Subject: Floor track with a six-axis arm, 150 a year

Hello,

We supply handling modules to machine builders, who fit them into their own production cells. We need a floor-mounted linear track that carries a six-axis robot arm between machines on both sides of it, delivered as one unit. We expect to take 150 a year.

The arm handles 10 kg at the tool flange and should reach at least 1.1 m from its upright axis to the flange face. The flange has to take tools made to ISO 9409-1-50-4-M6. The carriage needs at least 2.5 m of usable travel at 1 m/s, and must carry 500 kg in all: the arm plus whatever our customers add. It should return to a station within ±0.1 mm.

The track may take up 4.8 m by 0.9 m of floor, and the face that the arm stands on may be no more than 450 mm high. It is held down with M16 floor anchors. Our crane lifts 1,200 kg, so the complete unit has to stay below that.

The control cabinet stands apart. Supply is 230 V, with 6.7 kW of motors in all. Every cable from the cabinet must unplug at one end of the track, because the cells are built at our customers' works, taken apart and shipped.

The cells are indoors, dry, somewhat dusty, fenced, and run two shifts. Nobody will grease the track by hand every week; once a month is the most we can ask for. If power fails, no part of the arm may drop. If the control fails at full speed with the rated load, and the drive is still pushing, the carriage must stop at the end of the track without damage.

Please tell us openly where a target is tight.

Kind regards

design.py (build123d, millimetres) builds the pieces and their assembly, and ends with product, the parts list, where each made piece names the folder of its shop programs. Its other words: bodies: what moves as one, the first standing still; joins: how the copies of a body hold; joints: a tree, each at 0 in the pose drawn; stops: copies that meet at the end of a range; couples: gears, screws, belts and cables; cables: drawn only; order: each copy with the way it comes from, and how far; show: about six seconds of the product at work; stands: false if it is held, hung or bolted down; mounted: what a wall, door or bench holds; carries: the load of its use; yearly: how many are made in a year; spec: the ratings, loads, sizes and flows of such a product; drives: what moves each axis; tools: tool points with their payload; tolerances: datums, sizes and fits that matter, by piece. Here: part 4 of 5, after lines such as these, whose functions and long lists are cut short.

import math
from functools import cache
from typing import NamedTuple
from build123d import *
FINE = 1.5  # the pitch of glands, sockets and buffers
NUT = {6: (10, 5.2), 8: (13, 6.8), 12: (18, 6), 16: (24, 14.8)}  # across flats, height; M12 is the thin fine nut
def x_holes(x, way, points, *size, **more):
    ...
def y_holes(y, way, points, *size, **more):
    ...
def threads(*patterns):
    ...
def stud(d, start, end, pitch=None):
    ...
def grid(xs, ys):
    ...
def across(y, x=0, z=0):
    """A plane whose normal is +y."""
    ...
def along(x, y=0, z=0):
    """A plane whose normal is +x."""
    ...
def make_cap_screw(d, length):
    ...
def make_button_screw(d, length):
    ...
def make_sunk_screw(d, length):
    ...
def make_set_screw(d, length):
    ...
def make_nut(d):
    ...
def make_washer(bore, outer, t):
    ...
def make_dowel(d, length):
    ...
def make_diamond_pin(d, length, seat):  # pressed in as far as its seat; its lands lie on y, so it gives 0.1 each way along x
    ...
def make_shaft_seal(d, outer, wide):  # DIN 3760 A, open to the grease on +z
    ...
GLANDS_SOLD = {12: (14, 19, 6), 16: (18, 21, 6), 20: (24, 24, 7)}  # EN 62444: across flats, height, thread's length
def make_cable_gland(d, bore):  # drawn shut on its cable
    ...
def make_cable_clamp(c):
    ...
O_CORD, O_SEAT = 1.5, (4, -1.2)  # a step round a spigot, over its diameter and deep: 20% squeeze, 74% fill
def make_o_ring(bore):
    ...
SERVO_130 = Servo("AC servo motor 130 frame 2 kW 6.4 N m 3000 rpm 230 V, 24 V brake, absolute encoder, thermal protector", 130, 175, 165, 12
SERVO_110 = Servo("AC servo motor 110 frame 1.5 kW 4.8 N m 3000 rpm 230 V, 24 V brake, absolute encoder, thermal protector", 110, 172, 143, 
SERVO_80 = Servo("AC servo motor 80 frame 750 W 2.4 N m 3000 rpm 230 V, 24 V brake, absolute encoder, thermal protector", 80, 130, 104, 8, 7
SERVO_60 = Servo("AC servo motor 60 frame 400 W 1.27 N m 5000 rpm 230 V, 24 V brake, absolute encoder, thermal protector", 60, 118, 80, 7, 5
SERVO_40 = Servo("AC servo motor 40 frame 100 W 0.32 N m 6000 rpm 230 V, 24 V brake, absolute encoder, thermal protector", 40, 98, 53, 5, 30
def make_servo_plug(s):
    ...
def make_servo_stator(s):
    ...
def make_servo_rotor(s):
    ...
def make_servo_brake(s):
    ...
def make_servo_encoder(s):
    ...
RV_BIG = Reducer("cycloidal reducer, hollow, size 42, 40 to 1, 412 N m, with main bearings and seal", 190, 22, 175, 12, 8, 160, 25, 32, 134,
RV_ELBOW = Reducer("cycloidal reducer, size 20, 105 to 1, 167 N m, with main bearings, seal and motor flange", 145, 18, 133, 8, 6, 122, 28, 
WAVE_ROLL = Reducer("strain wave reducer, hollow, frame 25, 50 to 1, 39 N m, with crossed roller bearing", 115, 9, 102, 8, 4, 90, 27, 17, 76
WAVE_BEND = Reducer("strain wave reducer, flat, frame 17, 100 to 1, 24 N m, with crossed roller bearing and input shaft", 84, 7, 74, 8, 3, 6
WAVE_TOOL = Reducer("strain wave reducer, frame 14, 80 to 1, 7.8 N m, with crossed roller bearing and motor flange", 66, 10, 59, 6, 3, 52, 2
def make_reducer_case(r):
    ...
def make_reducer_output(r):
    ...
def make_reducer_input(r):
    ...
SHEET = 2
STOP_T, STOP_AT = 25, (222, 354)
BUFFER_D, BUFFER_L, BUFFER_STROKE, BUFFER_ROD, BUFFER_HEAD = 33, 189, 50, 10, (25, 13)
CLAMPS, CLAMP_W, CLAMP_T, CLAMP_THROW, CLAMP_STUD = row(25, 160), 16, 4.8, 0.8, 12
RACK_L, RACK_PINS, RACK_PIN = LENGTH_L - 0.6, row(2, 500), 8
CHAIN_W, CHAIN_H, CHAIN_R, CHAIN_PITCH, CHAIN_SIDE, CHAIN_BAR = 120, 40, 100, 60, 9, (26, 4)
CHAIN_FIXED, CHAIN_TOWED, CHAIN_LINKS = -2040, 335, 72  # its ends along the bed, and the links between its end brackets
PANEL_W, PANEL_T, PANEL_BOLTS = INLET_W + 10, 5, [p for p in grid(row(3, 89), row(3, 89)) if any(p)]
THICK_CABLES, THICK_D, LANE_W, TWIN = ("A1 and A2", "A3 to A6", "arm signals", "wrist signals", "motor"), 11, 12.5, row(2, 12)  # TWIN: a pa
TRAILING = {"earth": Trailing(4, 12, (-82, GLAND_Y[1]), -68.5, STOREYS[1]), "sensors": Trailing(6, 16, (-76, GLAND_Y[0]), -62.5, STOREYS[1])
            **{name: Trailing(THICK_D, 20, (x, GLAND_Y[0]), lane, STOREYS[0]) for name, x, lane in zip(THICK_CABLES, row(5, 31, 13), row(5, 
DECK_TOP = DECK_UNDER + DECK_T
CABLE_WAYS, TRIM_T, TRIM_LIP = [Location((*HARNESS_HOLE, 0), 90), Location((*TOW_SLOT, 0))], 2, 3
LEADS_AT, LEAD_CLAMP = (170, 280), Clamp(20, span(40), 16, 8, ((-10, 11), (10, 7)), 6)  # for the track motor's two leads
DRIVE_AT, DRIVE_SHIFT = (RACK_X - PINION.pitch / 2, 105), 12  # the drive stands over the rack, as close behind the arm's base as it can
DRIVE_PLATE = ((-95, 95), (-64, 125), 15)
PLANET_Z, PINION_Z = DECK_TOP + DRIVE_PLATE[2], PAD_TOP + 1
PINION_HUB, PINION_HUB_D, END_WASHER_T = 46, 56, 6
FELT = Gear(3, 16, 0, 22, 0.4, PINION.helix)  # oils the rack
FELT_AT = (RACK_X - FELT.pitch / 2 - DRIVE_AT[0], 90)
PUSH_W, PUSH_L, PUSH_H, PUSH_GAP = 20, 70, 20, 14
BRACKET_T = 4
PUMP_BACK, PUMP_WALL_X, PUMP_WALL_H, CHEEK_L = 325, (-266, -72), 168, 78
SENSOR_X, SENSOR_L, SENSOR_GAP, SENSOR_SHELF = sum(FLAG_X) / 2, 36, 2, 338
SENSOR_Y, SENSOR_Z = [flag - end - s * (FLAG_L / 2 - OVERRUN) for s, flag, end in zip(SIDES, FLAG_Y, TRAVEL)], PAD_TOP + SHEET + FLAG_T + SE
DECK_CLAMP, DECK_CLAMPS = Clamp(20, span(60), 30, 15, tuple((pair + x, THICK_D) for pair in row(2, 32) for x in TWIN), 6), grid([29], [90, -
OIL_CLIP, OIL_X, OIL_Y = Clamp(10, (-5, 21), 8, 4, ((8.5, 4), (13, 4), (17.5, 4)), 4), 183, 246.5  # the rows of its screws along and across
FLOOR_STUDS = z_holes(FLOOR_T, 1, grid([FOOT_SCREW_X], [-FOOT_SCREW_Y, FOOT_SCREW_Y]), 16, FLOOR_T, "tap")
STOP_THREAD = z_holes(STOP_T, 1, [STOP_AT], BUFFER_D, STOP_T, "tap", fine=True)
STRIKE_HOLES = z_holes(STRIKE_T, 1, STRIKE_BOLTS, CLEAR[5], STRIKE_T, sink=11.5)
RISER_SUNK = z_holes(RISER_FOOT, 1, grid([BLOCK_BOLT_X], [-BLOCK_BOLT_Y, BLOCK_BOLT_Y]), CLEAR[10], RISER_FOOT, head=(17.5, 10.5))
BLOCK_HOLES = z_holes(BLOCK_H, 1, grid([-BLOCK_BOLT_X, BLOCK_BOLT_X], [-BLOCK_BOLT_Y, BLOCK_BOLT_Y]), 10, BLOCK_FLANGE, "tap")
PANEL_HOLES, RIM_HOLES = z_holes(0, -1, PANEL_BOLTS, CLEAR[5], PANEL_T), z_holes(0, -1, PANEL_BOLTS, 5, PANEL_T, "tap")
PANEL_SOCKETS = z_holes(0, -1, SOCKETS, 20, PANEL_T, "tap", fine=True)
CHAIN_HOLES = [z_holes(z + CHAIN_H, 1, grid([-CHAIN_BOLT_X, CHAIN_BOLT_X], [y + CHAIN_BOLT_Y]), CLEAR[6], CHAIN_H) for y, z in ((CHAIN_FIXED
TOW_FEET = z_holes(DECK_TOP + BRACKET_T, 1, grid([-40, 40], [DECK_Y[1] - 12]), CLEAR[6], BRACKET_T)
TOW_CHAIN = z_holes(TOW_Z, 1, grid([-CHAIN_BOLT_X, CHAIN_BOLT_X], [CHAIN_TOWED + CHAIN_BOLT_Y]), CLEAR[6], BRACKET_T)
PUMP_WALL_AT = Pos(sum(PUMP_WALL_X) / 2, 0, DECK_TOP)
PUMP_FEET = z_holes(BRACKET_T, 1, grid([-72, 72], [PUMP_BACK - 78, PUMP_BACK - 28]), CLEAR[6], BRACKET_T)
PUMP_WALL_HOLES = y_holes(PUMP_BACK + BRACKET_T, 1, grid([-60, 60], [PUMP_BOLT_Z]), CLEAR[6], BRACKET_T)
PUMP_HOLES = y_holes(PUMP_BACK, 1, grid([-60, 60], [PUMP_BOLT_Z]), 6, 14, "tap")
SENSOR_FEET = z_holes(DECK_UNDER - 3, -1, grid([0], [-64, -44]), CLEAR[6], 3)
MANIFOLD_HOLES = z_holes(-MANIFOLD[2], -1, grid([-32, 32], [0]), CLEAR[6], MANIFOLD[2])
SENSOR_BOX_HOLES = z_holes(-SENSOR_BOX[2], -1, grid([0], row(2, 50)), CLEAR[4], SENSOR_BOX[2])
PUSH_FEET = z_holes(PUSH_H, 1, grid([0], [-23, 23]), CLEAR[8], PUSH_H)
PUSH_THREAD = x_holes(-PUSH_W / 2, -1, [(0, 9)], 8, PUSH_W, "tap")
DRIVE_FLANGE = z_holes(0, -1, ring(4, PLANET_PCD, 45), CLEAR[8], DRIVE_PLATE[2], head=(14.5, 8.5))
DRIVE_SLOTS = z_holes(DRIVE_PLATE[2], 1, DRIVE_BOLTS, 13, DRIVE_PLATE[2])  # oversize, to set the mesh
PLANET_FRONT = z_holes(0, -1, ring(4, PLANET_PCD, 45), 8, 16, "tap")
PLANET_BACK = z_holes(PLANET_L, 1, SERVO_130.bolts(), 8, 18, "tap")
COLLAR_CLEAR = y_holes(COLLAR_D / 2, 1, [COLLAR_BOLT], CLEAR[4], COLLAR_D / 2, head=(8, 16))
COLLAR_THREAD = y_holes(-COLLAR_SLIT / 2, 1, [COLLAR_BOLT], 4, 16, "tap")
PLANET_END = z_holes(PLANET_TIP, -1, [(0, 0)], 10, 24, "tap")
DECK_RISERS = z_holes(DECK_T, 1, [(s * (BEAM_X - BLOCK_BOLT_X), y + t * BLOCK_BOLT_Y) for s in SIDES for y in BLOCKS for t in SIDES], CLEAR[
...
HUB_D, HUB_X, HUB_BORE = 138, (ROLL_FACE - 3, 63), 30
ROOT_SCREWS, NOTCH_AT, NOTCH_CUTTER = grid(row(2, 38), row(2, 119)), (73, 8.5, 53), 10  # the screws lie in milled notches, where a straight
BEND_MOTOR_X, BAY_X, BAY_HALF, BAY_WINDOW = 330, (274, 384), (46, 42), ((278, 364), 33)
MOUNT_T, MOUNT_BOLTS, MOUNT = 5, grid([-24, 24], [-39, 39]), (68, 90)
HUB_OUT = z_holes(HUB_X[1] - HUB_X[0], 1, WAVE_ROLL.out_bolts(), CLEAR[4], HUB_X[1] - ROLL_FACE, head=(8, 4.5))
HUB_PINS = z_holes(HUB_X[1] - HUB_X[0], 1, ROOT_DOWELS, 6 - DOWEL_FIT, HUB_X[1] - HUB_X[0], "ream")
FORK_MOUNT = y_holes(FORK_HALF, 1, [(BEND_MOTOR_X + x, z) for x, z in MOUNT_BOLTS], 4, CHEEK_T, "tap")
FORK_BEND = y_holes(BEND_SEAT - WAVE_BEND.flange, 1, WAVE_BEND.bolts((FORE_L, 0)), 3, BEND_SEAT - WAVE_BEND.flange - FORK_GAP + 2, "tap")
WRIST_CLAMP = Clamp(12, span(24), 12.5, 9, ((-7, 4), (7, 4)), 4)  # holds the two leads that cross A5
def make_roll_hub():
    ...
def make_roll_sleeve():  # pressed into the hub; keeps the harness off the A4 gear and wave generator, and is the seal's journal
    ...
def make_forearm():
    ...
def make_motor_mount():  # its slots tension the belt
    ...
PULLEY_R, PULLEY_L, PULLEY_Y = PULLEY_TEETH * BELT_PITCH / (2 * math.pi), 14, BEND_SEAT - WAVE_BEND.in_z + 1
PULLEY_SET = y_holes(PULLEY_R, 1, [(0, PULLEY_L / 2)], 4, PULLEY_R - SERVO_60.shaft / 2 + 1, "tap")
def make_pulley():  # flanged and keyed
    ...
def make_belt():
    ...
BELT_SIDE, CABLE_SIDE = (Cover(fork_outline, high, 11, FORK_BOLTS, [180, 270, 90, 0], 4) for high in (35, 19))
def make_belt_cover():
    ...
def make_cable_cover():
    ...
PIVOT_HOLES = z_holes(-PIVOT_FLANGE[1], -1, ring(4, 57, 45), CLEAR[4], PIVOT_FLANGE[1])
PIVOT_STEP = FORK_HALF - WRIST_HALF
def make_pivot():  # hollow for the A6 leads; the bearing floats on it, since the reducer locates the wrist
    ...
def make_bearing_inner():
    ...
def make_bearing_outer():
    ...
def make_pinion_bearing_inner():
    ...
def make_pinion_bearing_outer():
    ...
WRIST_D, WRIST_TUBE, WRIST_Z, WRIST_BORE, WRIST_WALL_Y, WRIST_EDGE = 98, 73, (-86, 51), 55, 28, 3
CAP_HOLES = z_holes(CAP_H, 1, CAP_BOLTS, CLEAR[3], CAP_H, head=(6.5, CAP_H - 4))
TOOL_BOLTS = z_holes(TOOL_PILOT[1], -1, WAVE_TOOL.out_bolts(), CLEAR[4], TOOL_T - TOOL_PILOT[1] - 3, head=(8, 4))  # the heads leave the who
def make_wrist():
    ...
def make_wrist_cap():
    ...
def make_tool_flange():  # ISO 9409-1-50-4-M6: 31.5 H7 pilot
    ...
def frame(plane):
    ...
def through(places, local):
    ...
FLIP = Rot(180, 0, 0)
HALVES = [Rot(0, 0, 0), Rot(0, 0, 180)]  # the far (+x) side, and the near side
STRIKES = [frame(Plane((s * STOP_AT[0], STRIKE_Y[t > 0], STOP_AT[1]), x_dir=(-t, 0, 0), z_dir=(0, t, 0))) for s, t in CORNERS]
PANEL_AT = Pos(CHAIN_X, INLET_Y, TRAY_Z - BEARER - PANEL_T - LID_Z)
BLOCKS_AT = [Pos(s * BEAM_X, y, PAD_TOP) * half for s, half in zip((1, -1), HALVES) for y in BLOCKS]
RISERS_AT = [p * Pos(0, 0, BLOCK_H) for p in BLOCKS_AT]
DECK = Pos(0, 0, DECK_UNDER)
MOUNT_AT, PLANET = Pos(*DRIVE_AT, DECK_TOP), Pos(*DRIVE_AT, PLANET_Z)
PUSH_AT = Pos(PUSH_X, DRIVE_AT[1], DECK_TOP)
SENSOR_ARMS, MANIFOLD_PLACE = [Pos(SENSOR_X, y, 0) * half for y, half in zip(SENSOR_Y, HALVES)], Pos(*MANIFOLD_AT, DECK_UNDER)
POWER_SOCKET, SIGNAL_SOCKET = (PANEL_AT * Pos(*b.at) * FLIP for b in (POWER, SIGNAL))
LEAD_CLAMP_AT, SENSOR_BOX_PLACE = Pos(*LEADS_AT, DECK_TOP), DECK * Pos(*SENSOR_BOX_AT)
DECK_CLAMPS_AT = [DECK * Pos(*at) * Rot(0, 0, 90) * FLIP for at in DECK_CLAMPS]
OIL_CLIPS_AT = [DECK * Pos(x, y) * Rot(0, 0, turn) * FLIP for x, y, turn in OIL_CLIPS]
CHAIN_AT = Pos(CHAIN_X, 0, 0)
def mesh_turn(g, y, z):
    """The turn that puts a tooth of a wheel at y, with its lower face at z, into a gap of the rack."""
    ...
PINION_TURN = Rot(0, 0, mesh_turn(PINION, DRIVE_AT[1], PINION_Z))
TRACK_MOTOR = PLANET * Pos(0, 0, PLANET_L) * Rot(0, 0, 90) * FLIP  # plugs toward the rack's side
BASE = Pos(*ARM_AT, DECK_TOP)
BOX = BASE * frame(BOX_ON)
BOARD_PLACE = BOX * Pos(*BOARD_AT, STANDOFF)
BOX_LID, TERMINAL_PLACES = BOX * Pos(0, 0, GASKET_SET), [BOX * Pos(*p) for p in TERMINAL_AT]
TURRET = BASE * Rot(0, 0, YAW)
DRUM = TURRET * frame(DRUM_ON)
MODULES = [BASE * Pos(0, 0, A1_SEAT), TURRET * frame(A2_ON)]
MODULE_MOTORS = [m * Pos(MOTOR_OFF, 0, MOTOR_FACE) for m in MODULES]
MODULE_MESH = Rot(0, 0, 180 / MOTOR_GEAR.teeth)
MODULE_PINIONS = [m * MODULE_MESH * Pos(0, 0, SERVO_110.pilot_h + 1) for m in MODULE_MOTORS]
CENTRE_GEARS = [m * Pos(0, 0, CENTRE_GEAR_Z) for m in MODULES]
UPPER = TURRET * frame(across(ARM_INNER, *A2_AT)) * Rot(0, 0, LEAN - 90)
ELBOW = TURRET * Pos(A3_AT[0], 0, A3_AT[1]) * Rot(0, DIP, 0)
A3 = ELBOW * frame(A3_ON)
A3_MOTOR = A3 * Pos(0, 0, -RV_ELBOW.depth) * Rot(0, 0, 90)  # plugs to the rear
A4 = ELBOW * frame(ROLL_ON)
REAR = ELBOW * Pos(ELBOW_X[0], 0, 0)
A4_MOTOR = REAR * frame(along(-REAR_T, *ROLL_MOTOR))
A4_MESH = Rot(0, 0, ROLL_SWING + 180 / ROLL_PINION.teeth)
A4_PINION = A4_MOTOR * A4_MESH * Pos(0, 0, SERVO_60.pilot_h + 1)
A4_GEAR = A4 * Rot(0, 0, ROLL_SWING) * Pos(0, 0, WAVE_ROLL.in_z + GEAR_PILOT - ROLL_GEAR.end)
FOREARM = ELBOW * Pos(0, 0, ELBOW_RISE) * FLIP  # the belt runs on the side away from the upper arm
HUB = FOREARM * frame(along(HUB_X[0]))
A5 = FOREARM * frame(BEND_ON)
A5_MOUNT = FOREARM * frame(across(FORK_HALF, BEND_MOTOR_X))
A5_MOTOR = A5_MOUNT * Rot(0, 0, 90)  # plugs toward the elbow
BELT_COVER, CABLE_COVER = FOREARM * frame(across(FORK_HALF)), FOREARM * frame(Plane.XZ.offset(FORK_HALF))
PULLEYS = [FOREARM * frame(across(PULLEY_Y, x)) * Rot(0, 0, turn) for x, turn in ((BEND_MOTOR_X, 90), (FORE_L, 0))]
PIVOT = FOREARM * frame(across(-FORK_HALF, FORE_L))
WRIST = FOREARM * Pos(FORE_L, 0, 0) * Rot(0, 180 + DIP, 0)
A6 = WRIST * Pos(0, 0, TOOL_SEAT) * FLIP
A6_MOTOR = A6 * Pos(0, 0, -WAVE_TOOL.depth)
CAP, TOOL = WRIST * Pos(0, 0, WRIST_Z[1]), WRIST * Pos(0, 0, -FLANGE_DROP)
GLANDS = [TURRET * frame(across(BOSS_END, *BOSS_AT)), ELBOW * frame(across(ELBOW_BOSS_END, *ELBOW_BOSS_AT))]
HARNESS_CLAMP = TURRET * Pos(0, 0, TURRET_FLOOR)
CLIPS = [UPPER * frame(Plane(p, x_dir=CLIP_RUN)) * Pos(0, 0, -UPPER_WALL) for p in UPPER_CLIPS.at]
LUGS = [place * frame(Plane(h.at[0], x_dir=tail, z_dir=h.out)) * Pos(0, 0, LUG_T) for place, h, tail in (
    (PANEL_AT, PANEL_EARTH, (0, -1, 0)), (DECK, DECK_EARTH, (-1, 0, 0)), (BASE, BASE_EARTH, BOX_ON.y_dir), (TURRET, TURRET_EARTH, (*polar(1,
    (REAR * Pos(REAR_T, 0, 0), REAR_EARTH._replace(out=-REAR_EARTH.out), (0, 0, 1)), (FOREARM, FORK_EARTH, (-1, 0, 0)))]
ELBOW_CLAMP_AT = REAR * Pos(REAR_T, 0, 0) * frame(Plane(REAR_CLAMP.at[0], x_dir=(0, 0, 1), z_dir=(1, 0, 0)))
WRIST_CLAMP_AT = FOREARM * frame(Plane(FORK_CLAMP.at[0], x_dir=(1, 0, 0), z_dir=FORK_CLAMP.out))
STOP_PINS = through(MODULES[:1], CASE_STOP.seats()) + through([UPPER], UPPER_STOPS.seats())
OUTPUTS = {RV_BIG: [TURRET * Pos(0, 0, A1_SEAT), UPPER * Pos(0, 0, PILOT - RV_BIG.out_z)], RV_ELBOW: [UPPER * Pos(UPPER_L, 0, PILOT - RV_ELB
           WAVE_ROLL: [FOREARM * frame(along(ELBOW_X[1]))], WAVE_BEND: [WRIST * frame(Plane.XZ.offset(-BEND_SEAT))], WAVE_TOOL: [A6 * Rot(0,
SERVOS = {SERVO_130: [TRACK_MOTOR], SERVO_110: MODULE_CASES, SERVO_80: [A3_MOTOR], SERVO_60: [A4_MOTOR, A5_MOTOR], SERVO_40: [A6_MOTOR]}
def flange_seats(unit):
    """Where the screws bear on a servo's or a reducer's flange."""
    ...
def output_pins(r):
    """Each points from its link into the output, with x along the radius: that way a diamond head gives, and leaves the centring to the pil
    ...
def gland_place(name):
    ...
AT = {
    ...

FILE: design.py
    "Sensor gland": [gland_place("sensors")],
    "Power gland": [gland_place("A1 and A2"), gland_place("A3 to A6")],
    "Signal gland": [gland_place("arm signals"), gland_place("wrist signals")],
    "Motor gland": [gland_place("motor")],
    "Encoder gland": [gland_place("encoder")],
    "Panel gasket": [PANEL_AT * Pos(0, 0, PANEL_T)],
    "Socket panel": [PANEL_AT],
    "Panel screw": through([PANEL_AT], PANEL_HOLES.seats()),
    "Socket": through([PANEL_AT], PANEL_SOCKETS.seats()),
    "Power socket": [POWER_SOCKET],
    "Signal socket": [SIGNAL_SOCKET],
    "Power socket screw": through([POWER_SOCKET], POWER.holes().seats()),
    "Signal socket screw": through([SIGNAL_SOCKET], SIGNAL.holes().seats()),
    "Drag chain lower run": [CHAIN_AT],
    "Drag chain upper run": [CHAIN_AT],
    "Chain screw": through([CHAIN_AT], CHAIN_HOLES[0].seats() + CHAIN_HOLES[1].seats()),
    "Chain nut": through([CHAIN_AT], CHAIN_HOLES[0].seats(-CHAIN_H - SHEET - NUT[6][1]) + TOW_CHAIN.seats(-BRACKET_T - NUT[6][1])),
    "Guide block": BLOCKS_AT,
    "Riser": RISERS_AT,

    "Riser screw": through(RISERS_AT, RISER_SUNK.seats()),
    "Strike plate": STRIKES,
    "Strike screw": through(STRIKES, STRIKE_HOLES.seats()),
    "Carriage plate": [DECK],
    "Deck screw": through([DECK], DECK_RISERS.seats()),
    "Edge trim": through([DECK], CABLE_WAYS),
    "Lead clamp": [LEAD_CLAMP_AT],
    "Lead clamp screw": through([LEAD_CLAMP_AT], LEAD_CLAMP.hole().seats()),
    "Deck cable clamp": DECK_CLAMPS_AT,
    "Deck clamp screw": through(DECK_CLAMPS_AT, DECK_CLAMP.hole().seats()),
    "Drive plate": [MOUNT_AT],
    "Drive washer": through([MOUNT_AT], DRIVE_SLOTS.seats()),
    "Drive screw": through([MOUNT_AT], DRIVE_SLOTS.seats(2)),
    "Push block": [PUSH_AT],
    "Push block screw": through([PUSH_AT], PUSH_FEET.seats()),
    "Push screw": through([PUSH_AT], PUSH_THREAD.seats(45 - PUSH_W - PUSH_GAP)),
    "Push nut": through([PUSH_AT], PUSH_THREAD.seats()),
    "Planetary case": [PLANET],
    "Planetary output": [PLANET * PINION_TURN],
    "Planetary input": [PLANET * Rot(0, 0, 180)],
    "Collar screw": through([PLANET * Rot(0, 0, 180)], COLLAR_CLEAR.seats()),
    "Planetary screw": through([MOUNT_AT], DRIVE_FLANGE.seats()),
    "Track motor screw": through([TRACK_MOTOR], flange_seats(SERVO_130)),
    "Pinion": [Pos(*DRIVE_AT, PINION_Z) * PINION_TURN],
    "End washer": [Pos(*DRIVE_AT, PINION_Z - END_WASHER_T)],
    "Pinion screw": [Pos(*DRIVE_AT, PINION_Z - END_WASHER_T) * FLIP],
    "Felt axle": [MOUNT_AT * Pos(*FELT_AT)],
    "Felt gear": [MOUNT_AT * Pos(*FELT_AT, FELT_Z) * Rot(0, 0, mesh_turn(FELT, DRIVE_AT[1] + FELT_AT[1], DECK_TOP + FELT_Z))],
    "Earth lock washer": through(LUGS, [Pos(0, 0, -LUG_T)]),
    "Earth lug": LUGS,
    "Earth screw": through(LUGS, [Pos(0, 0, LUG_T)]),
    "Tow bracket": [CHAIN_AT],
    "Tow screw": through([CHAIN_AT], TOW_FEET.seats()),
    "Pump bracket": [PUMP_WALL_AT],
    "Pump cheek": [frame(Plane((x, PUMP_BACK, DECK_TOP + BRACKET_T), x_dir=(0, -1, 0), z_dir=(-1, 0, 0))) for x in (PUMP_WALL_X[0] + BRACKET_T + 2, PUMP_WALL_X[1] - 2)],
    "Pump foot screw": through([PUMP_WALL_AT], PUMP_FEET.seats()),
    "Pump tank": [PUMP_WALL_AT],
    "Pump head": [PUMP_WALL_AT],
    "Pump screw": through([PUMP_WALL_AT], PUMP_WALL_HOLES.seats()),
    "Sensor bracket": SENSOR_ARMS,
    "Sensor bracket screw": through(SENSOR_ARMS, SENSOR_FEET.seats()),
    "Limit switch": [Pos(SENSOR_X, y, SENSOR_Z) for y in SENSOR_Y],
    "Switch nut": [Pos(SENSOR_X, y, z) for y in SENSOR_Y for z in (SENSOR_SHELF, SENSOR_SHELF - 3 - NUT[12][1])],
    "Oil manifold": [MANIFOLD_PLACE],
    "Manifold screw": through([MANIFOLD_PLACE], MANIFOLD_HOLES.seats()),
    "Oil tube clip": OIL_CLIPS_AT,
    "Oil clip screw": through(OIL_CLIPS_AT, OIL_CLIP.hole().seats()),
    "Sensor box": [SENSOR_BOX_PLACE],
    "Sensor box screw": through([SENSOR_BOX_PLACE], SENSOR_BOX_HOLES.seats()),
    # the arm
    "Arm base": [BASE],
    "Base dowel": through([DECK], DECK_DOWELS.facing(-13)[:1]),
    "Base diamond pin": through([DECK], DECK_DOWELS.facing(-13)[1:]),
    "Base screw": through([BASE], BASE_FEET.seats()),
    "Eye bolt": [BASE * Pos(p.X, p.Y, LOBE_SEAT) * Rot(0, 0, math.copysign(45, -p.X * p.Y)) for p in BASE_EYES.at],
    "Junction box": [BOX_LID],
    "Box gasket": [BOX],
    "Box screw": through([BOX_LID], BOX_COVER.holes().seats()),
    "A1 lead grip": [BOX * Pos(*BOX_WAYS[0])],
    "Power grip": [BOX * Pos(*BOX_WAYS[1])],
    "Signal grip": [BOX * Pos(*BOX_WAYS[2])],
    "Harness grip": [BOX * Pos(*BOX_WAYS[3]), HARNESS_CLAMP * Pos(0, 0, HARNESS_CLAMP_T)],
    "Power terminals": TERMINAL_PLACES[:1],
    "Signal terminals": TERMINAL_PLACES[1:],
    "Terminal screw": through(TERMINAL_PLACES, TERMINAL_HOLES.seats()),
    "Backup board": [BOARD_PLACE],
    "Board spacer": [BOARD_PLACE * Pos(x, y, -STANDOFF) for x, y in BOARD_BOLTS],
    "Board screw": through([BOARD_PLACE], BOARD_HOLES.seats()),
    "Gear case": MODULES[:1],
    "Gear case dowel": through([BASE], BASE_PINS.facing(-10)[:1]),
    "Gear case diamond pin": through([BASE], BASE_PINS.facing(-10)[1:]),
    "Gear case screw": through(MODULES[:1], CASE_BOLTS.seats()),
    "Cable sleeve": [MODULES[0] * Pos(0, 0, MOTOR_FACE)],
    "A1 shaft seal": [TURRET * Pos(0, 0, A1_FACE + SEAL_SEAT) * FLIP],
    "Stop pin": STOP_PINS,
    "Stop ring": STOP_PINS,
    "Main reducer case": MODULES,
    "Main reducer output": OUTPUTS[RV_BIG],
    "Main reducer input": MODULES,
    "Main reducer screw": through(MODULES, flange_seats(RV_BIG)),
    "Main output dowel": output_pins(RV_BIG),
    "Reducer O-ring": through(MODULES, [Pos(0, 0, O_SEAT[1] / 2)]),
    "Motor O-ring": through(MODULE_MOTORS, [Pos(0, 0, -O_SEAT[1] / 2)]),
    "Centre gear": CENTRE_GEARS,
    "Centre gear screw": through(CENTRE_GEARS, CENTRE_GEAR_HOLES.seats()),
    "Motor pinion": MODULE_PINIONS,
    "Pinion set screw": through(MODULE_PINIONS, MOTOR_GEAR_SET.seats(SERVO_110.shaft / 2 + 6 - MOTOR_GEAR_HUB / 2)) + through([A4_PINION], ROLL_PINION_SET.seats(SERVO_60.shaft / 2 + 6 - ROLL_SHAFT_D / 2)),
    "Main motor screw": through(MODULE_MOTORS, flange_seats(SERVO_110)),
    "Grease plug": through(MODULES, MODULE_PORTS.seats()),
    "Turret": [TURRET],
    "Main output screw": through([TURRET], TURRET_BOLTS.seats()) + through([UPPER], UPPER_A2.seats(OUTPUT_WASHER)),
    "Main output washer": through([UPPER], UPPER_A2.seats()),
    "Harness clamp": [HARNESS_CLAMP],
    "Harness clamp screw": through([HARNESS_CLAMP], HARNESS_CLAMP_HOLES.seats()),
    "Drum cover": [DRUM],
    "Drum screw": through([DRUM], DRUM_COVER.holes().seats()),
    "Conduit gland": GLANDS,
    "Gland screw": through(GLANDS, GLAND_HOLES.seats()),
    "Gland set screw": through(GLANDS, [seat for h in GLAND_SET for seat in h.seats()]),
    "Upper arm": [UPPER],
    "Conduit clamp": CLIPS,
    "Conduit clamp screw": through([UPPER], UPPER_CLIPS.seats()),
    "Elbow housing": [ELBOW],
    "Elbow reducer case": [A3],
    "Elbow reducer output": OUTPUTS[RV_ELBOW],
    "Elbow reducer input": [A3 * Rot(0, 0, 90)],
    "Elbow reducer screw": through([A3], flange_seats(RV_ELBOW)),
    "Elbow output dowel": output_pins(RV_ELBOW),
    "Elbow output screw": through([UPPER], UPPER_A3.seats(OUTPUT_WASHER)),
    "Elbow output washer": through([UPPER], UPPER_A3.seats()),
    "Elbow motor screw": through([A3_MOTOR], flange_seats(SERVO_80)),
    "Elbow plate": [REAR],
    "Elbow plate dowel": through([ELBOW], ELBOW_PINS.seats(-7)),
    "Elbow plate screw": through([REAR], REAR_HOLES.seats()),
    "Grommet": [REAR * frame(along(-REAR_T, p.Y, p.Z)) * half for p, half in zip(REAR_WAYS.at, HALVES)],
    "Elbow cable clamp": [ELBOW_CLAMP_AT],
    "Elbow clamp screw": through([ELBOW_CLAMP_AT], ELBOW_CLAMP.hole().seats()),
    "Roll reducer case": [A4],
    "Roll reducer output": OUTPUTS[WAVE_ROLL],
    "Roll reducer input": [A4 * Rot(0, 0, ROLL_SWING)],
    "Roll reducer screw": through([A4], flange_seats(WAVE_ROLL)),
    "Roll output dowel": output_pins(WAVE_ROLL),
    "Roll gear": [A4_GEAR],
    "Roll gear screw": through([A4_GEAR], ROLL_GEAR_HOLES.seats()),
    "Roll pinion": [A4_PINION],
    "Core plug": [A4_PINION * Pos(0, 0, ROLL_PINION.end)],
    "Roll O-ring": [A4 * Pos(0, 0, O_SEAT[1] / 2)],
    "A4 shaft seal": [ELBOW * frame(along(CHAMBER_X - SEAL_SEAT, 0, ELBOW_RISE))],
    "Pinion bearing inner": [A4_PINION * Pos(0, 0, ROLL_JOURNAL)],
    "Pinion bearing outer": [A4_PINION * Pos(0, 0, ROLL_JOURNAL)],
    "Elbow grease plug": through([ELBOW], [seat for h in ELBOW_PLUGS for seat in h.seats(-1)]),
    "Wrist motor screw": through([A4_MOTOR, A5_MOTOR], flange_seats(SERVO_60)),
    "Roll hub": [HUB],
    "Roll hub screw": through([HUB], HUB_OUT.seats()),
    "Roll hub dowel": through([HUB], HUB_PINS.facing(-12)[:1]),
    "Roll hub diamond pin": through([HUB], HUB_PINS.facing(-12)[1:]),
    "Roll sleeve": [FOREARM * frame(along(HUB_X[1])) * FLIP],
    "Forearm": [FOREARM],
    "Forearm screw": through([FOREARM], x_holes(NOTCH_AT[0], 1, ROOT_SCREWS, 0, 0).seats()),
    "Motor mount": [A5_MOUNT],
    "Motor mount screw": through([FOREARM], FORK_MOUNT.seats(MOUNT_T)),
    "Pulley": PULLEYS,
    "Pulley set screw": through(PULLEYS, PULLEY_SET.seats(SERVO_60.shaft / 2 + 10 - PULLEY_R)),
    "Belt": [FOREARM * frame(across(PULLEY_Y + PULLEY_L / 2, (BEND_MOTOR_X + FORE_L) / 2))],
    "Bend reducer case": [A5],
    "Bend reducer output": OUTPUTS[WAVE_BEND],
    "Bend reducer input": [A5],
    "Bend reducer screw": through([FOREARM], FORK_BEND.seats(WAVE_BEND.flange)),
    "Bend output dowel": output_pins(WAVE_BEND),
    "Bend output screw": through([WRIST], y_holes(WRIST_WALL_Y, -1, WAVE_BEND.out_bolts(), 0, 0).seats()),
    "Pivot": [PIVOT],
    "Pivot screw": through([PIVOT], PIVOT_HOLES.seats()),
    "Pivot bearing inner": [PIVOT * Pos(0, 0, PIVOT_STEP)],
    "Pivot bearing outer": [PIVOT * Pos(0, 0, PIVOT_STEP)],
    "Wrist cable clamp": [WRIST_CLAMP_AT],
    "Wrist clamp screw": through([WRIST_CLAMP_AT], WRIST_CLAMP.hole().seats()),
    "Belt cover": [BELT_COVER],
    "Cable cover": [CABLE_COVER],
    "Side cover screw": through([BELT_COVER], BELT_SIDE.holes().seats()) + through([CABLE_COVER], CABLE_SIDE.holes().seats()),
    "Wrist": [WRIST],
    "Tool reducer case": [A6],
    "Tool reducer output": OUTPUTS[WAVE_TOOL],
    "Tool reducer input": [A6],
    "Tool reducer screw": through([A6], flange_seats(WAVE_TOOL)),
    "Tool output dowel": output_pins(WAVE_TOOL),
    "Tool motor screw": through([A6_MOTOR], flange_seats(SERVO_40)),
    "Wrist cap": [CAP],
    "Cap screw": through([CAP], CAP_HOLES.seats()),
    "Tool flange": [TOOL],
    "Tool flange screw": through([TOOL], TOOL_BOLTS.seats()),
    **{f"Servo {s.side} {part}": places for s, places in SERVOS.items() for part in ("stator", "brake", "encoder", "rotor")},
    **{f"Servo {s.side} plug": through(places, [frame(s.socket_at(k)) for k in (0, 1)]) for s, places in SERVOS.items()},
    "Servo 130 rotor": [TRACK_MOTOR * Rot(0, 0, -90)],
    "Servo 110 rotor": [m * MODULE_MESH for m in MODULE_MOTORS],
    "Servo 60 rotor": [A4_MOTOR * A4_MESH, A5_MOTOR],
}


def placed(name, piece):
    return [place * piece for place in AT[name]]


if __name__ == "__main__":
    assembly = Compound(children=[
        *placed("Beam", make_beam()),  # Beam
        *placed("Rail pad", make_rail_pad()),  # Rail pad
        *placed("Near rail pad", make_near_rail_pad()),  # Near rail pad
        *placed("Cross member", make_cross_member()),  # Cross member
        *placed("Stiffener", make_stiffener()),  # Stiffener
        *placed("Tray bearer", make_tray_bearer()),  # Tray bearer
        *placed("Beam flange", make_beam_flange()),  # Beam flange
        *placed("Foot plate", make_foot_plate()),  # Foot plate
        *placed("Gusset", make_gusset()),  # Gusset
        *placed("Splice pad", make_splice_pad()),  # Splice pad
        *placed("Inner splice pad", make_splice_pad()),  # Inner splice pad
        *placed("Sole pad", make_sole_pad()),  # Sole pad
        *placed("Floor plate", make_floor_plate()),  # Floor plate
        *placed("Foot stud", make_cap_screw(16, 110)),  # Foot stud
        *placed("Upper foot nut", make_nut(16)),  # Upper foot nut
        *placed("Lower foot nut", make_nut(16)),  # Lower foot nut
        *placed("Jack screw", make_cap_screw(16, 100)),  # Jack screw
        *placed("End plate", make_end_plate()),  # End plate
        *placed("End plate screw", make_cap_screw(16, 40)),  # End plate screw
        *placed("Stop block", make_stop_block()),  # Stop block
        *placed("Stop screw", make_cap_screw(8, 40)),  # Stop screw
        *placed("Buffer", make_buffer()),  # Buffer
        *placed("Buffer rod", make_buffer_rod()),  # Buffer rod
        *placed("Rail", make_rail()),  # Rail
        *placed("Rail screw", make_cap_screw(8, 25)),  # Rail screw
        *placed("Rail clamp", make_rail_clamp()),  # Rail clamp
        *placed("Clamp screw", make_clamp_screw()),  # Clamp screw
        *placed("Rack", make_rack()),  # Rack
        *placed("Rack screw", make_cap_screw(8, 35)),  # Rack screw
        *placed("Rack dowel", make_dowel(RACK_PIN, 40)),  # Rack dowel
        *placed("Rack strip", make_rack_strip()),  # Rack strip
        *placed("Strip screw", make_button_screw(4, 8)),  # Strip screw
        *placed("Guide shield", make_guide_shield()),  # Guide shield
        *placed("Shield screw", make_button_screw(8, 16)),  # Shield screw
        *placed("Limit flag", make_limit_flag()),  # Limit flag
        *placed("Flag screw", make_sunk_screw(8, 20)),  # Flag screw
        *placed("Guide cover", make_guide_cover()),  # Guide cover
        *placed("Cover screw", make_button_screw(6, 10)),  # Cover screw
        *placed("Chain tray", make_chain_tray()),  # Chain tray
        *placed("Tray screw", make_button_screw(5, 8)),  # Tray screw
        *placed("Socket box", make_socket_box()),  # Socket box
        *placed("Socket box lid", make_socket_box_lid()),  # Socket box lid
        *placed("Socket box rim", make_socket_box_rim()),  # Socket box rim
        *placed("Socket box screw", make_cap_screw(5, 10)),  # Socket box screw
        *placed("Earth gland", make_cable_gland(*TRAILING["earth"][1::-1])),  # Earth gland
        *placed("Sensor gland", make_cable_gland(*TRAILING["sensors"][1::-1])),  # Sensor gland
        *placed("Power gland", make_cable_gland(*TRAILING["A1 and A2"][1::-1])),  # Power gland
        *placed("Signal gland", make_cable_gland(*TRAILING["arm signals"][1::-1])),  # Signal gland
        *placed("Motor gland", make_cable_gland(*TRAILING["motor"][1::-1])),  # Motor gland
        *placed("Encoder gland", make_cable_gland(*TRAILING["encoder"][1::-1])),  # Encoder gland
        *placed("Panel gasket", make_panel_gasket()),  # Panel gasket
        *placed("Socket panel", make_socket_panel()),  # Socket panel
        *placed("Panel screw", make_cap_screw(5, 12)),  # Panel screw
        *placed("Socket", make_socket()),  # Socket
        *placed("Power socket", make_bulkhead_socket(POWER)),  # Power socket
        *placed("Signal socket", make_bulkhead_socket(SIGNAL)),  # Signal socket
        *placed("Power socket screw", make_cap_screw(4, 10)),  # Power socket screw
        *placed("Signal socket screw", make_cap_screw(4, 10)),  # Signal socket screw
        *placed("Drag chain lower run", make_chain_lower()),  # Drag chain lower run
        *placed("Drag chain upper run", make_chain_upper()),  # Drag chain upper run
        *placed("Chain screw", make_cap_screw(6, 50)),  # Chain screw

        *placed("Chain nut", make_nut(6)),  # Chain nut
        *placed("Guide block", make_guide_block()),  # Guide block
        *placed("Riser", make_riser()),  # Riser
        *placed("Riser screw", make_cap_screw(10, 16)),  # Riser screw
        *placed("Strike plate", make_strike_plate()),  # Strike plate
        *placed("Strike screw", make_sunk_screw(5, 16)),  # Strike screw
        *placed("Carriage plate", make_carriage_plate()),  # Carriage plate
        *placed("Deck screw", make_cap_screw(10, 55)),  # Deck screw
        *placed("Edge trim", make_edge_trim()),  # Edge trim
        *placed("Lead clamp", make_cable_clamp(LEAD_CLAMP)),  # Lead clamp
        *placed("Lead clamp screw", make_cap_screw(6, 25)),  # Lead clamp screw
        *placed("Deck cable clamp", make_cable_clamp(DECK_CLAMP)),  # Deck cable clamp
        *placed("Deck clamp screw", make_cap_screw(6, 40)),  # Deck clamp screw
        *placed("Drive plate", make_drive_plate()),  # Drive plate
        *placed("Drive washer", make_washer(10.5, 20, 2)),  # Drive washer
        *placed("Drive screw", make_cap_screw(10, 35)),  # Drive screw
        *placed("Push block", make_push_block()),  # Push block
        *placed("Push block screw", make_cap_screw(8, 30)),  # Push block screw
        *placed("Push screw", make_cap_screw(8, 45)),  # Push screw
        *placed("Push nut", make_nut(8)),  # Push nut
        *placed("Planetary case", make_planetary_case()),  # Planetary case
        *placed("Planetary output", make_planetary_output()),  # Planetary output
        *placed("Planetary input", make_planetary_input()),  # Planetary input
        *placed("Collar screw", make_cap_screw(4, 16)),  # Collar screw
        *placed("Planetary screw", make_cap_screw(8, 20)),  # Planetary screw
        *placed("Track motor screw", make_cap_screw(8, 25)),  # Track motor screw
        *placed("Pinion", make_pinion()),  # Pinion
        *placed("End washer", make_end_washer()),  # End washer
        *placed("Pinion screw", make_cap_screw(10, 25)),  # Pinion screw
        *placed("Felt axle", make_felt_axle()),  # Felt axle
        *placed("Felt gear", make_felt_gear()),  # Felt gear
        *placed("Earth lock washer", make_washer(5.3, 10, LUG_T)),  # Earth lock washer
        *placed("Earth lug", make_earth_lug()),  # Earth lug
        *placed("Earth screw", make_cap_screw(5, 10)),  # Earth screw
        *placed("Tow bracket", make_tow_bracket()),  # Tow bracket
        *placed("Tow screw", make_cap_screw(6, 16)),  # Tow screw
        *placed("Pump bracket", make_pump_bracket()),  # Pump bracket
        *placed("Pump cheek", make_pump_cheek()),  # Pump cheek
        *placed("Pump foot screw", make_cap_screw(6, 16)),  # Pump foot screw
        *placed("Pump tank", make_pump_tank()),  # Pump tank
        *placed("Pump head", make_pump_head()),  # Pump head
        *placed("Pump screw", make_cap_screw(6, 16)),  # Pump screw
        *placed("Sensor bracket", make_sensor_bracket()),  # Sensor bracket
        *placed("Sensor bracket screw", make_cap_screw(6, 12)),  # Sensor bracket screw
        *placed("Limit switch", make_sensor()),  # Limit switch
        *placed("Switch nut", make_nut(12)),  # Switch nut
        *placed("Oil manifold", make_manifold()),  # Oil manifold
        *placed("Manifold screw", make_cap_screw(6, 30)),  # Manifold screw
        *placed("Oil tube clip", make_cable_clamp(OIL_CLIP)),  # Oil tube clip
        *placed("Oil clip screw", make_cap_screw(4, 16)),  # Oil clip screw
        *placed("Sensor box", make_sensor_box()),  # Sensor box
        *placed("Sensor box screw", make_cap_screw(4, 30)),  # Sensor box screw
        *placed("Arm base", make_base()),  # Arm base
        *placed("Base dowel", make_dowel(10, 24)),  # Base dowel
        *placed("Base diamond pin", make_diamond_pin(10, 24, 13)),  # Base diamond pin
        *placed("Base screw", make_cap_screw(16, 45)),  # Base screw
        *placed("Eye bolt", make_eye_bolt()),  # Eye bolt
        *placed("Junction box", make_junction_box()),  # Junction box
        *placed("Box gasket", make_box_gasket()),  # Box gasket
        *placed("Box screw", make_cap_screw(5, 16)),  # Box screw
        *placed("A1 lead grip", make_bush(*MAIN_LEADS)),  # A1 lead grip
        *placed("Power grip", make_bush(*grid(TWIN, [THICK_D]))),  # Power grip
        *placed("Signal grip", make_bush(*grid(TWIN, [THICK_D]))),  # Signal grip
        *placed("Harness grip", make_bush((0, HARNESS_D))),  # Harness grip
        *placed("Power terminals", make_terminals(20)),  # Power terminals
        *placed("Signal terminals", make_terminals(36)),  # Signal terminals
        *placed("Terminal screw", make_cap_screw(3, 10)),  # Terminal screw
        *placed("Backup board", make_board()),  # Backup board
        *placed("Board spacer", make_spacer()),  # Board spacer
        *placed("Board screw", make_cap_screw(3, 16)),  # Board screw
        *placed("Gear case", make_gear_case()),  # Gear case
        *placed("Gear case dowel", make_dowel(8, 20)),  # Gear case dowel
        *placed("Gear case diamond pin", make_diamond_pin(8, 20, 10)),  # Gear case diamond pin
        *placed("Gear case screw", make_cap_screw(10, 25)),  # Gear case screw
        *placed("Cable sleeve", make_cable_sleeve()),  # Cable sleeve
        *placed("A1 shaft seal", make_shaft_seal(*A1_SEAL)),  # A1 shaft seal
        *placed("Stop pin", make_cap_screw(STOP_PIN, 20)),  # Stop pin
        *placed("Stop ring", make_stop_ring()),  # Stop ring
        *placed("Main reducer case", make_reducer_case(RV_BIG)),  # Main reducer case
        *placed("Main reducer output", make_reducer_output(RV_BIG)),  # Main reducer output
        *placed("Main reducer input", make_reducer_input(RV_BIG)),  # Main reducer input
        *placed("Main reducer screw", make_cap_screw(8, 40)),  # Main reducer screw
        *placed("Main output dowel", make_dowel(*RV_BIG.pin)),  # Main output dowel
        *placed("Reducer O-ring", make_o_ring(RV_BIG.body)),  # Reducer O-ring
        *placed("Motor O-ring", make_o_ring(SERVO_110.pilot)),  # Motor O-ring
        *placed("Centre gear", make_centre_gear()),  # Centre gear
        *placed("Centre gear screw", make_cap_screw(5, 16)),  # Centre gear screw
        *placed("Motor pinion", make_motor_pinion()),  # Motor pinion
        *placed("Pinion set screw", make_set_screw(5, 6)),  # Pinion set screw
        *placed("Main motor screw", make_cap_screw(8, 20)),  # Main motor screw
        *placed("Grease plug", make_set_screw(8, 8)),  # Grease plug
        *placed("Turret", make_turret()),  # Turret
        *placed("Main output screw", make_cap_screw(10, 35)),  # Main output screw
        *placed("Main output washer", make_washer(10.5, 18, OUTPUT_WASHER)),  # Main output washer
        *placed("Harness clamp", make_harness_clamp()),  # Harness clamp
        *placed("Harness clamp screw", make_cap_screw(5, 16)),  # Harness clamp screw
        *placed("Drum cover", make_drum_cover()),  # Drum cover
        *placed("Drum screw", make_cap_screw(5, 10)),  # Drum screw
        *placed("Conduit gland", make_conduit_gland()),  # Conduit gland
        *placed("Gland screw", make_cap_screw(4, 12)),  # Gland screw
        *placed("Gland set screw", make_set_screw(4, 6)),  # Gland set screw
        *placed("Upper arm", make_upper_arm()),  # Upper arm
        *placed("Conduit clamp", make_conduit_clamp()),  # Conduit clamp
        *placed("Conduit clamp screw", make_button_screw(6, 16)),  # Conduit clamp screw
        *placed("Elbow housing", make_elbow()),  # Elbow housing
        *placed("Elbow reducer case", make_reducer_case(RV_ELBOW)),  # Elbow reducer case
        *placed("Elbow reducer output", make_reducer_output(RV_ELBOW)),  # Elbow reducer output
        *placed("Elbow reducer input", make_reducer_input(RV_ELBOW)),  # Elbow reducer input
        *placed("Elbow reducer screw", make_cap_screw(6, 30)),  # Elbow reducer screw
        *placed("Elbow output dowel", make_dowel(*RV_ELBOW.pin)),  # Elbow output dowel
        *placed("Elbow output screw", make_cap_screw(8, 30)),  # Elbow output screw
        *placed("Elbow output washer", make_washer(8.4, 16, OUTPUT_WASHER)),  # Elbow output washer
        *placed("Elbow motor screw", make_cap_screw(6, 20)),  # Elbow motor screw
        *placed("Elbow plate", make_elbow_plate()),  # Elbow plate
        *placed("Elbow plate dowel", make_dowel(5, 16)),  # Elbow plate dowel
        *placed("Elbow plate screw", make_cap_screw(6, 16)),  # Elbow plate screw
        *placed("Grommet", make_grommet()),  # Grommet
        *placed("Elbow cable clamp", make_cable_clamp(ELBOW_CLAMP)),  # Elbow cable clamp
        *placed("Elbow clamp screw", make_cap_screw(4, 30)),  # Elbow clamp screw
        *placed("Roll reducer case", make_reducer_case(WAVE_ROLL)),  # Roll reducer case
        *placed("Roll reducer output", make_reducer_output(WAVE_ROLL)),  # Roll reducer output
        *placed("Roll reducer input", make_reducer_input(WAVE_ROLL)),  # Roll reducer input
        *placed("Roll reducer screw", make_cap_screw(4, 16)),  # Roll reducer screw
        *placed("Roll output dowel", make_diamond_pin(*WAVE_ROLL.pin, WAVE_ROLL.pin_seat())),  # Roll output dowel
        *placed("Roll gear", make_roll_gear()),  # Roll gear
        *placed("Roll gear screw", make_cap_screw(3, 16)),  # Roll gear screw
        *placed("Roll pinion", make_roll_pinion()),  # Roll pinion
        *placed("Core plug", make_core_plug()),  # Core plug
        *placed("Roll O-ring", make_o_ring(WAVE_ROLL.body)),  # Roll O-ring
        *placed("A4 shaft seal", make_shaft_seal(*A4_SEAL)),  # A4 shaft seal
        *placed("Pinion bearing inner", make_pinion_bearing_inner()),  # Pinion bearing inner
        *placed("Pinion bearing outer", make_pinion_bearing_outer()),  # Pinion bearing outer
        *placed("Elbow grease plug", make_set_screw(10, 10)),  # Elbow grease plug
        *placed("Wrist motor screw", make_cap_screw(4, 12)),  # Wrist motor screw
        *placed("Roll hub", make_roll_hub()),  # Roll hub
        *placed("Roll hub screw", make_cap_screw(4, 14)),  # Roll hub screw
        *placed("Roll hub dowel", make_dowel(6, 20)),  # Roll hub dowel
        *placed("Roll hub diamond pin", make_diamond_pin(6, 20, 12)),  # Roll hub diamond pin
        *placed("Roll sleeve", make_roll_sleeve()),  # Roll sleeve
        *placed("Forearm", make_forearm()),  # Forearm
        *placed("Forearm screw", make_cap_screw(6, 25)),  # Forearm screw
        *placed("Motor mount", make_motor_mount()),  # Motor mount
        *placed("Motor mount screw", make_cap_screw(4, 12)),  # Motor mount screw
        *placed("Pulley", make_pulley()),  # Pulley
        *placed("Pulley set screw", make_set_screw(4, 10)),  # Pulley set screw
        *placed("Belt", make_belt()),  # Belt
        *placed("Bend reducer case", make_reducer_case(WAVE_BEND)),  # Bend reducer case
        *placed("Bend reducer output", make_reducer_output(WAVE_BEND)),  # Bend reducer output
        *placed("Bend reducer input", make_reducer_input(WAVE_BEND)),  # Bend reducer input
        *placed("Bend reducer screw", make_cap_screw(3, 16)),  # Bend reducer screw
        *placed("Bend output dowel", make_diamond_pin(*WAVE_BEND.pin, WAVE_BEND.pin_seat())),  # Bend output dowel
        *placed("Bend output screw", make_cap_screw(4, 14)),  # Bend output screw
        *placed("Pivot", make_pivot()),  # Pivot
        *placed("Pivot screw", make_cap_screw(4, 12)),  # Pivot screw
        *placed("Pivot bearing inner", make_bearing_inner()),  # Pivot bearing inner
        *placed("Pivot bearing outer", make_bearing_outer()),  # Pivot bearing outer
        *placed("Wrist cable clamp", make_cable_clamp(WRIST_CLAMP)),  # Wrist cable clamp
        *placed("Wrist clamp screw", make_button_screw(4, 20)),  # Wrist clamp screw
        *placed("Belt cover", make_belt_cover()),  # Belt cover
        *placed("Cable cover", make_cable_cover()),  # Cable cover
        *placed("Side cover screw", make_cap_screw(4, 10)),  # Side cover screw
        *placed("Wrist", make_wrist()),  # Wrist
        *placed("Tool reducer case", make_reducer_case(WAVE_TOOL)),  # Tool reducer case
        *placed("Tool reducer output", make_reducer_output(WAVE_TOOL)),  # Tool reducer output
        *placed("Tool reducer input", make_reducer_input(WAVE_TOOL)),  # Tool reducer input
        *placed("Tool reducer screw", make_cap_screw(3, 16)),  # Tool reducer screw
        *placed("Tool output dowel", make_diamond_pin(*WAVE_TOOL.pin, WAVE_TOOL.pin_seat())),  # Tool output dowel
        *placed("Tool motor screw", make_cap_screw(3, 12)),  # Tool motor screw
        *placed("Wrist cap", make_wrist_cap()),  # Wrist cap
        *placed("Cap screw", make_cap_screw(3, 10)),  # Cap screw
        *placed("Tool flange", make_tool_flange()),  # Tool flange
        *placed("Tool flange screw", make_cap_screw(4, 10)),  # Tool flange screw
        *placed("Servo 130 stator", make_servo_stator(SERVO_130)),  # Servo 130 stator
        *placed("Servo 130 brake", make_servo_brake(SERVO_130)),  # Servo 130 brake
        *placed("Servo 130 encoder", make_servo_encoder(SERVO_130)),  # Servo 130 encoder
        *placed("Servo 130 plug", make_servo_plug(SERVO_130)),  # Servo 130 plug
        *placed("Servo 130 rotor", make_servo_rotor(SERVO_130)),  # Servo 130 rotor
        *placed("Servo 110 stator", make_servo_stator(SERVO_110)),  # Servo 110 stator
        *placed("Servo 110 brake", make_servo_brake(SERVO_110)),  # Servo 110 brake
        *placed("Servo 110 encoder", make_servo_encoder(SERVO_110)),  # Servo 110 encoder
        *placed("Servo 110 plug", make_servo_plug(SERVO_110)),  # Servo 110 plug
        *placed("Servo 110 rotor", make_servo_rotor(SERVO_110)),  # Servo 110 rotor
        *placed("Servo 80 stator", make_servo_stator(SERVO_80)),  # Servo 80 stator
        *placed("Servo 80 brake", make_servo_brake(SERVO_80)),  # Servo 80 brake
        *placed("Servo 80 encoder", make_servo_encoder(SERVO_80)),  # Servo 80 encoder
        *placed("Servo 80 plug", make_servo_plug(SERVO_80)),  # Servo 80 plug
        *placed("Servo 80 rotor", make_servo_rotor(SERVO_80)),  # Servo 80 rotor
        *placed("Servo 60 stator", make_servo_stator(SERVO_60)),  # Servo 60 stator
        *placed("Servo 60 brake", make_servo_brake(SERVO_60)),  # Servo 60 brake
        *placed("Servo 60 encoder", make_servo_encoder(SERVO_60)),  # Servo 60 encoder
        *placed("Servo 60 plug", make_servo_plug(SERVO_60)),  # Servo 60 plug
        *placed("Servo 60 rotor", make_servo_rotor(SERVO_60)),  # Servo 60 rotor
        *placed("Servo 40 stator", make_servo_stator(SERVO_40)),  # Servo 40 stator
        *placed("Servo 40 brake", make_servo_brake(SERVO_40)),  # Servo 40 brake
        *placed("Servo 40 encoder", make_servo_encoder(SERVO_40)),  # Servo 40 encoder
        *placed("Servo 40 plug", make_servo_plug(SERVO_40)),  # Servo 40 plug
        *placed("Servo 40 rotor", make_servo_rotor(SERVO_40)),  # Servo 40 rotor
    ])


# ================================================================ the product
WHITE, ORANGE, BLACK, ZINC, GROUND = "white paint", "#f2570f paint", "blackened steel", "zinc steel", "ground steel"
STEEL = "mild steel S235"
PLANETARY_NAME = "planetary reducer, 115 frame, 10 to 1, 150 N m, 5 arcmin"
BUFFER_NAME = "hydraulic shock absorber M33x1.5, 50 stroke, 310 J, self-compensating, spring return"
CLAMP_NAME = "eccentric hexagon clamp 16, with M6 cam screw, 3.5 kN"
FELT_NAME = "felt oiling gear, module 3, 16 teeth, with hollow axle"
CHAIN_NAME = f"drag chain 25 x 100, bend radius R{CHAIN_R}, {CHAIN_LINKS} links, with shelves, end brackets and strain relief combs"
PUMP_NAME = "automatic oil pump 1.5 l, 24 V 20 W, with timer and level switch"
BEARING_NAME, PINION_BEARING_NAME = "ball bearing 6808 2RS, 40 x 52 x 7", "ball bearing 6805 2RS, 25 x 37 x 7"
REDUCERS = {"Main": RV_BIG, "Elbow": RV_ELBOW, "Roll": WAVE_ROLL, "Bend": WAVE_BEND, "Tool": WAVE_TOOL}


def made(folder, material, finish):
    return {"folder": folder, "material": material, "finish": finish}


def standard(name, finish=BLACK):
    return {"bought": name, "finish": finish}


def unit(name, material, finish, grams, tapped=()):
    return {"bought": name, "material": material, "finish": finish, "grams": grams, **({"threads": tapped} if tapped else {})}


def diamond(d, length):
    return unit(f"diamond dowel pin {d} m6 x {length}, hardened and ground", "tool steel", GROUND, round(0.005 * d * d * length, 1))


def cable_gland(name):
    d = TRAILING[name].gland
    return unit(f"brass cable gland M{d}x1.5, IP68, with strain relief", "brass", "nickel", round(0.08 * d * d), stud(d, 0, -GLANDS_SOLD[d][2], FINE))


def adjuster(d, length, finish):
    return unit(f"socket cap screw, threaded to the head, M{d} x {length}, 8.8", "bolt steel", finish, round(0.0054 * d * d * (length + 2.2 * d)), stud(d, 0, -length))


# The A356 castings are tempered to T6; the shop has no such step for them
# Every screw in the carriage and the arm is set with medium thread locker; those on the reducers are grade 12.9.
PIECES = {
    "Beam": made("beam", STEEL, WHITE),
    "Rail pad": made("rail_pad", STEEL, WHITE),
    "Near rail pad": made("near_rail_pad", STEEL, WHITE),
    "Cross member": made("cross_member", STEEL, WHITE),
    "Stiffener": made("stiffener", STEEL, WHITE),
    "Tray bearer": made("tray_bearer", STEEL, WHITE),
    "Beam flange": made("beam_flange", STEEL, WHITE),
    "Foot plate": made("foot_plate", STEEL, WHITE),
    "Gusset": made("gusset", STEEL, WHITE),
    "Splice pad": made("splice_pad", STEEL, "grey paint"),
    "Inner splice pad": made("splice_pad", STEEL, WHITE),
    "Sole pad": made("sole_pad", STEEL, WHITE),
    "Floor plate": {**made("floor_plate", STEEL, WHITE), "threads": threads(FLOOR_STUDS)},
    "Foot stud": adjuster(16, 110, BLACK),
    "Upper foot nut": standard("ISO4032 M16"),
    "Lower foot nut": standard("ISO4032 M16"),
    "Jack screw": adjuster(16, 100, ZINC),
    "End plate": made("end_plate", STEEL, WHITE),
    "End plate screw": standard("ISO4762 M16x40"),
    "Stop block": {**made("stop_block", STEEL, BLACK), "threads": threads(STOP_THREAD)},
    "Stop screw": standard("ISO4762 M8x40"),
    "Buffer": unit(BUFFER_NAME, "steel", BLACK, 590, stud(BUFFER_D, 0, 2 * STOP_T, FINE)),
    "Buffer rod": unit(BUFFER_NAME, "hardened steel", GROUND, 110),
    "Rail": unit("profile rail 30, 4000 long, holes at 80", "bearing steel", GROUND, 17900),
    "Rail screw": standard("ISO4762 M8x25"),
    "Rail clamp": unit(CLAMP_NAME, "brass", "brass", 6),
    "Clamp screw": unit(CLAMP_NAME, "alloy steel", BLACK, 5, stud(6, 0, -CLAMP_STUD)),
    "Rack": made("rack", "steel C45", BLACK),
    "Rack screw": standard("ISO4762 M8x35"),
    "Rack dowel": standard("ISO2338 8x40", GROUND),
    "Rack strip": made("rack_strip", "steel DC01", WHITE),
    "Strip screw": standard("ISO7380 M4x8", ZINC),
    "Guide shield": made("guide_shield", "steel DC01", WHITE),
    "Shield screw": standard("ISO7380 M8x16", ZINC),
    "Limit flag": made("limit_flag", STEEL, ZINC),
    "Flag screw": standard("ISO10642 M8x20"),
    "Guide cover": made("guide_cover", "steel DC01", WHITE),
    "Cover screw": standard("ISO7380 M6x10", ZINC),
    "Chain tray": made("chain_tray", "steel DC01", WHITE),
    "Tray screw": standard("ISO7380 M5x8", ZINC),
    "Socket box": made("socket_box", STEEL, ZINC),
    "Socket box lid": made("socket_box_lid", STEEL, ZINC),
    "Socket box rim": made("socket_box_rim", STEEL, ZINC),
    "Socket box screw": standard("ISO4762 M5x10", ZINC),
    "Earth gland": cable_gland("earth"),
    "Sensor gland": cable_gland("sensors"),
    "Power gland": cable_gland("A1 and A2"),
    "Signal gland": cable_gland("arm signals"),
    "Motor gland": cable_gland("motor"),
    "Encoder gland": cable_gland("encoder"),
    "Panel gasket": made("panel_gasket", "foam", "black rubber"),
    "Socket panel": made("socket_panel", STEEL, ZINC),
    "Panel screw": standard("ISO4762 M5x12"),
    "Socket": unit("M23 panel socket, keyed, M20x1.5, IP67, for power and signal inserts", "brass", "nickel", 70, stud(20, 0, -SOCKET_IN, FINE)),
    "Power socket": unit("rectangular bulkhead socket, size 24B, keyed, IP65, 9 poles 40 A, 9 poles 16 A and earth, 500 V", "aluminium and PC", "grey paint", 330),
    "Signal socket": unit("rectangular bulkhead socket, size 10B, keyed, IP65, 42 poles 10 A and screen, 250 V", "aluminium and PC", "grey paint", 200),
    "Power socket screw": standard("ISO4762 M4x10"),
    "Signal socket screw": standard("ISO4762 M4x10"),
    "Drag chain lower run": unit(CHAIN_NAME, "PA6-GF30", "black plastic", 4400),
    "Drag chain upper run": unit(CHAIN_NAME, "PA6-GF30", "black plastic", 1600),
    "Chain screw": standard("ISO4762 M6x50"),
    "Chain nut": standard("ISO4032 M6"),
    "Guide block": unit("flanged ball guide block 30, preloaded, sealed, 38.7 kN", "bearing steel", GROUND, 1090, threads(BLOCK_HOLES)),
    "Riser": made("riser", STEEL, WHITE),
    "Riser screw": standard("ISO4762 M10x16"),
    "Strike plate": made("strike_plate", STEEL, BLACK),
    "Strike screw": standard("ISO10642 M5x16"),
    "Carriage plate": made("carriage_plate", STEEL, WHITE),
    "Deck screw": standard("ISO4762 M10x55", ZINC),
    "Edge trim": unit("EPDM edge trim for 25 mm plate, 310 long", "rubber", "black rubber", 28),
    "Lead clamp": unit("twin cable clamp, split, for 11 and 7 mm, one M6", "PA6", "black plastic", 11),
    "Lead clamp screw": standard("ISO4762 M6x25"),
    "Deck cable clamp": unit("cable clamp, split, for four of 11 mm, one M6", "PA6", "black plastic", 31),
    "Deck clamp screw": standard("ISO4762 M6x40"),
    "Drive plate": made("drive_plate", STEEL, ZINC),
    "Drive washer": standard("ISO7089 M10"),
    "Drive screw": standard("ISO4762 M10x35"),
    "Push block": made("push_block", STEEL, BLACK),
    "Push block screw": standard("ISO4762 M8x30"),
    "Push screw": adjuster(8, 45, BLACK),
    "Push nut": standard("ISO4032 M8"),
    "Planetary case": unit(PLANETARY_NAME, "aluminium and steel", "aluminium", 5200, threads(PLANET_FRONT, PLANET_BACK)),
    "Planetary output": unit(PLANETARY_NAME, "alloy steel", GROUND, 2200, threads(PLANET_END)),
    "Planetary input": unit(PLANETARY_NAME, "alloy steel", GROUND, 400, threads(COLLAR_THREAD)),
    "Collar screw": standard("ISO4762 M4x16"),
    "Planetary screw": standard("ISO4762 M8x20"),
    "Track motor screw": standard("ISO4762 M8x25"),
    "Pinion": made("pinion", "case-hardening steel 16MnCr5", GROUND),
    "End washer": made("end_washer", STEEL, BLACK),
    "Pinion screw": standard("ISO4762 M10x25"),
    "Felt axle": unit(FELT_NAME, "steel", ZINC, 150, stud(10, 0, DRIVE_PLATE[2] + 6)),
    "Felt gear": unit(FELT_NAME, "felt", "dark grey felt", 20),
    "Earth lock washer": unit("serrated lock washer DIN6798 A5.3", "spring steel", ZINC, 0.3),
    "Earth lug": unit("crimp ring terminal for the earth stud, M5, 6 mm2", "copper", "tin", 1.6),
    "Earth screw": standard("ISO4762 M5x10", ZINC),
    "Tow bracket": made("tow_bracket", STEEL, WHITE),
    "Tow screw": standard("ISO4762 M6x16"),
    "Pump bracket": made("pump_bracket", STEEL, WHITE),
    "Pump cheek": made("pump_cheek", STEEL, WHITE),
    "Pump foot screw": standard("ISO4762 M6x16"),
    "Pump tank": unit(PUMP_NAME, "PC", "clear", 300),
    "Pump head": unit(PUMP_NAME, "ABS and steel", "black plastic", 2200, threads(PUMP_HOLES)),
    "Pump screw": standard("ISO4762 M6x16"),
    "Sensor bracket": made("sensor_bracket", STEEL, ZINC),
    "Sensor bracket screw": standard("ISO4762 M6x12"),
    "Limit switch": unit("inductive proximity switch M12x1, 4 mm, PNP NC, 24 V 200 mA", "brass", "nickel", 25, stud(12, 0, SENSOR_L, 1)),
    "Switch nut": standard("ISO4035 M12x1", ZINC),
    "Oil manifold": unit("metering oil manifold, 7 outlets for 4 mm tube", "brass", "brass", 330),
    "Manifold screw": standard("ISO4762 M6x30"),
    "Oil tube clip": unit("tube clip, split, for three 4 mm tubes, one M4", "PA6", "black plastic", 2),
    "Oil clip screw": standard("ISO4762 M4x16"),
    "Sensor box": unit("sensor and actuator box with four keyed M8 plugs, IP67, 24 V 2 A", "PBT and brass", "black plastic", 90),
    "Sensor box screw": standard("ISO4762 M4x30"),
    "Arm base": made("base", "cast iron", ORANGE),
    "Base dowel": standard("ISO2338 10x24", GROUND),
    "Base diamond pin": diamond(10, 24),
    "Base screw": standard("ISO4762 M16x45"),
    "Eye bolt": unit("eye bolt DIN580 M10, 230 kg, steel C15E, zinc-plated", "forged steel C15E", ZINC, 93, stud(10, 0, -17)),
    "Junction box": made("junction_box", "PC-ABS V0", ORANGE),
    "Box gasket": made("box_gasket", "foam", "black rubber"),
    "Box screw": standard("ISO4762 M5x16"),
    "A1 lead grip": unit("slit rubber strain relief grommet, push-in, 8 and 5 x 25", "rubber", "black rubber", 7),
    "Power grip": unit("slit rubber strain relief grommet, push-in, 11 and 11 x 25", "rubber", "black rubber", 5),
    "Signal grip": unit("slit rubber strain relief grommet, push-in, 11 and 11 x 25", "rubber", "black rubber", 5),
    "Harness grip": unit("slit rubber strain relief grommet, push-in, 18 x 25", "rubber", "black rubber", 5),
    "Power terminals": unit("pluggable terminal block, keyed, touch-proof, 20 poles, 32 A 400 V", "PA66 and copper", "grey plastic", 95),
    "Signal terminals": unit("pluggable terminal block, keyed, touch-proof, 36 poles, 8 A 160 V", "PA66 and copper", "green plastic", 80),
    "Terminal screw": standard("ISO4762 M3x10"),
    "Backup board": made("board", "FR4", "green"),
    "Board spacer": unit("nylon spacer 3.2 x 6 x 8", "PA6", "white plastic", 0.2),
    "Board screw": standard("ISO4762 M3x16"),
    "Gear case": made("gear_case", "aluminium A356", ORANGE),
    "Gear case dowel": standard("ISO2338 8x20", GROUND),
    "Gear case diamond pin": diamond(8, 20),
    "Gear case screw": standard("ISO4762 M10x25"),
    "Cable sleeve": made("cable_sleeve", "steel C45", GROUND),
    "A1 shaft seal": unit("rotary shaft seal 40 x 62 x 7, type A, nbr", "rubber", "black rubber", 27.1),
    "Stop pin": standard("ISO4762 M12x20"),
    "Stop ring": unit("polyurethane spring 26 x 17.6 x 12, 90 Shore A", "TPU", "black rubber", 4),
    "Main reducer screw": standard("ISO4762 M8x40"),
    "Main output dowel": standard("ISO2338 8x20", GROUND),
    "Reducer O-ring": standard("ORING 160x1.5", "black rubber"),
    "Motor O-ring": standard("ORING 95x1.5", "black rubber"),
    "Centre gear": made("centre_gear", "case-hardening steel 16MnCr5", GROUND),
    "Centre gear screw": standard("ISO4762 M5x16"),
    "Motor pinion": made("motor_pinion", "case-hardening steel 16MnCr5", GROUND),
    "Pinion set screw": standard("ISO4026 M5x6"),
    "Main motor screw": standard("ISO4762 M8x20"),
    "Grease plug": standard("ISO4026 M8x8"),
    "Turret": made("turret", "ductile iron", ORANGE),
    "Main output screw": standard("ISO4762 M10x35"),
    "Main output washer": unit("hardened washer, small series, 10.5 x 18 x 1.6, 300 HV", "spring steel", BLACK, 2.1),
    "Harness clamp": made("harness_clamp", STEEL, ZINC),
    "Harness clamp screw": standard("ISO4762 M5x16"),
    "Drum cover": made("drum_cover", "PC-ABS V0", ORANGE),
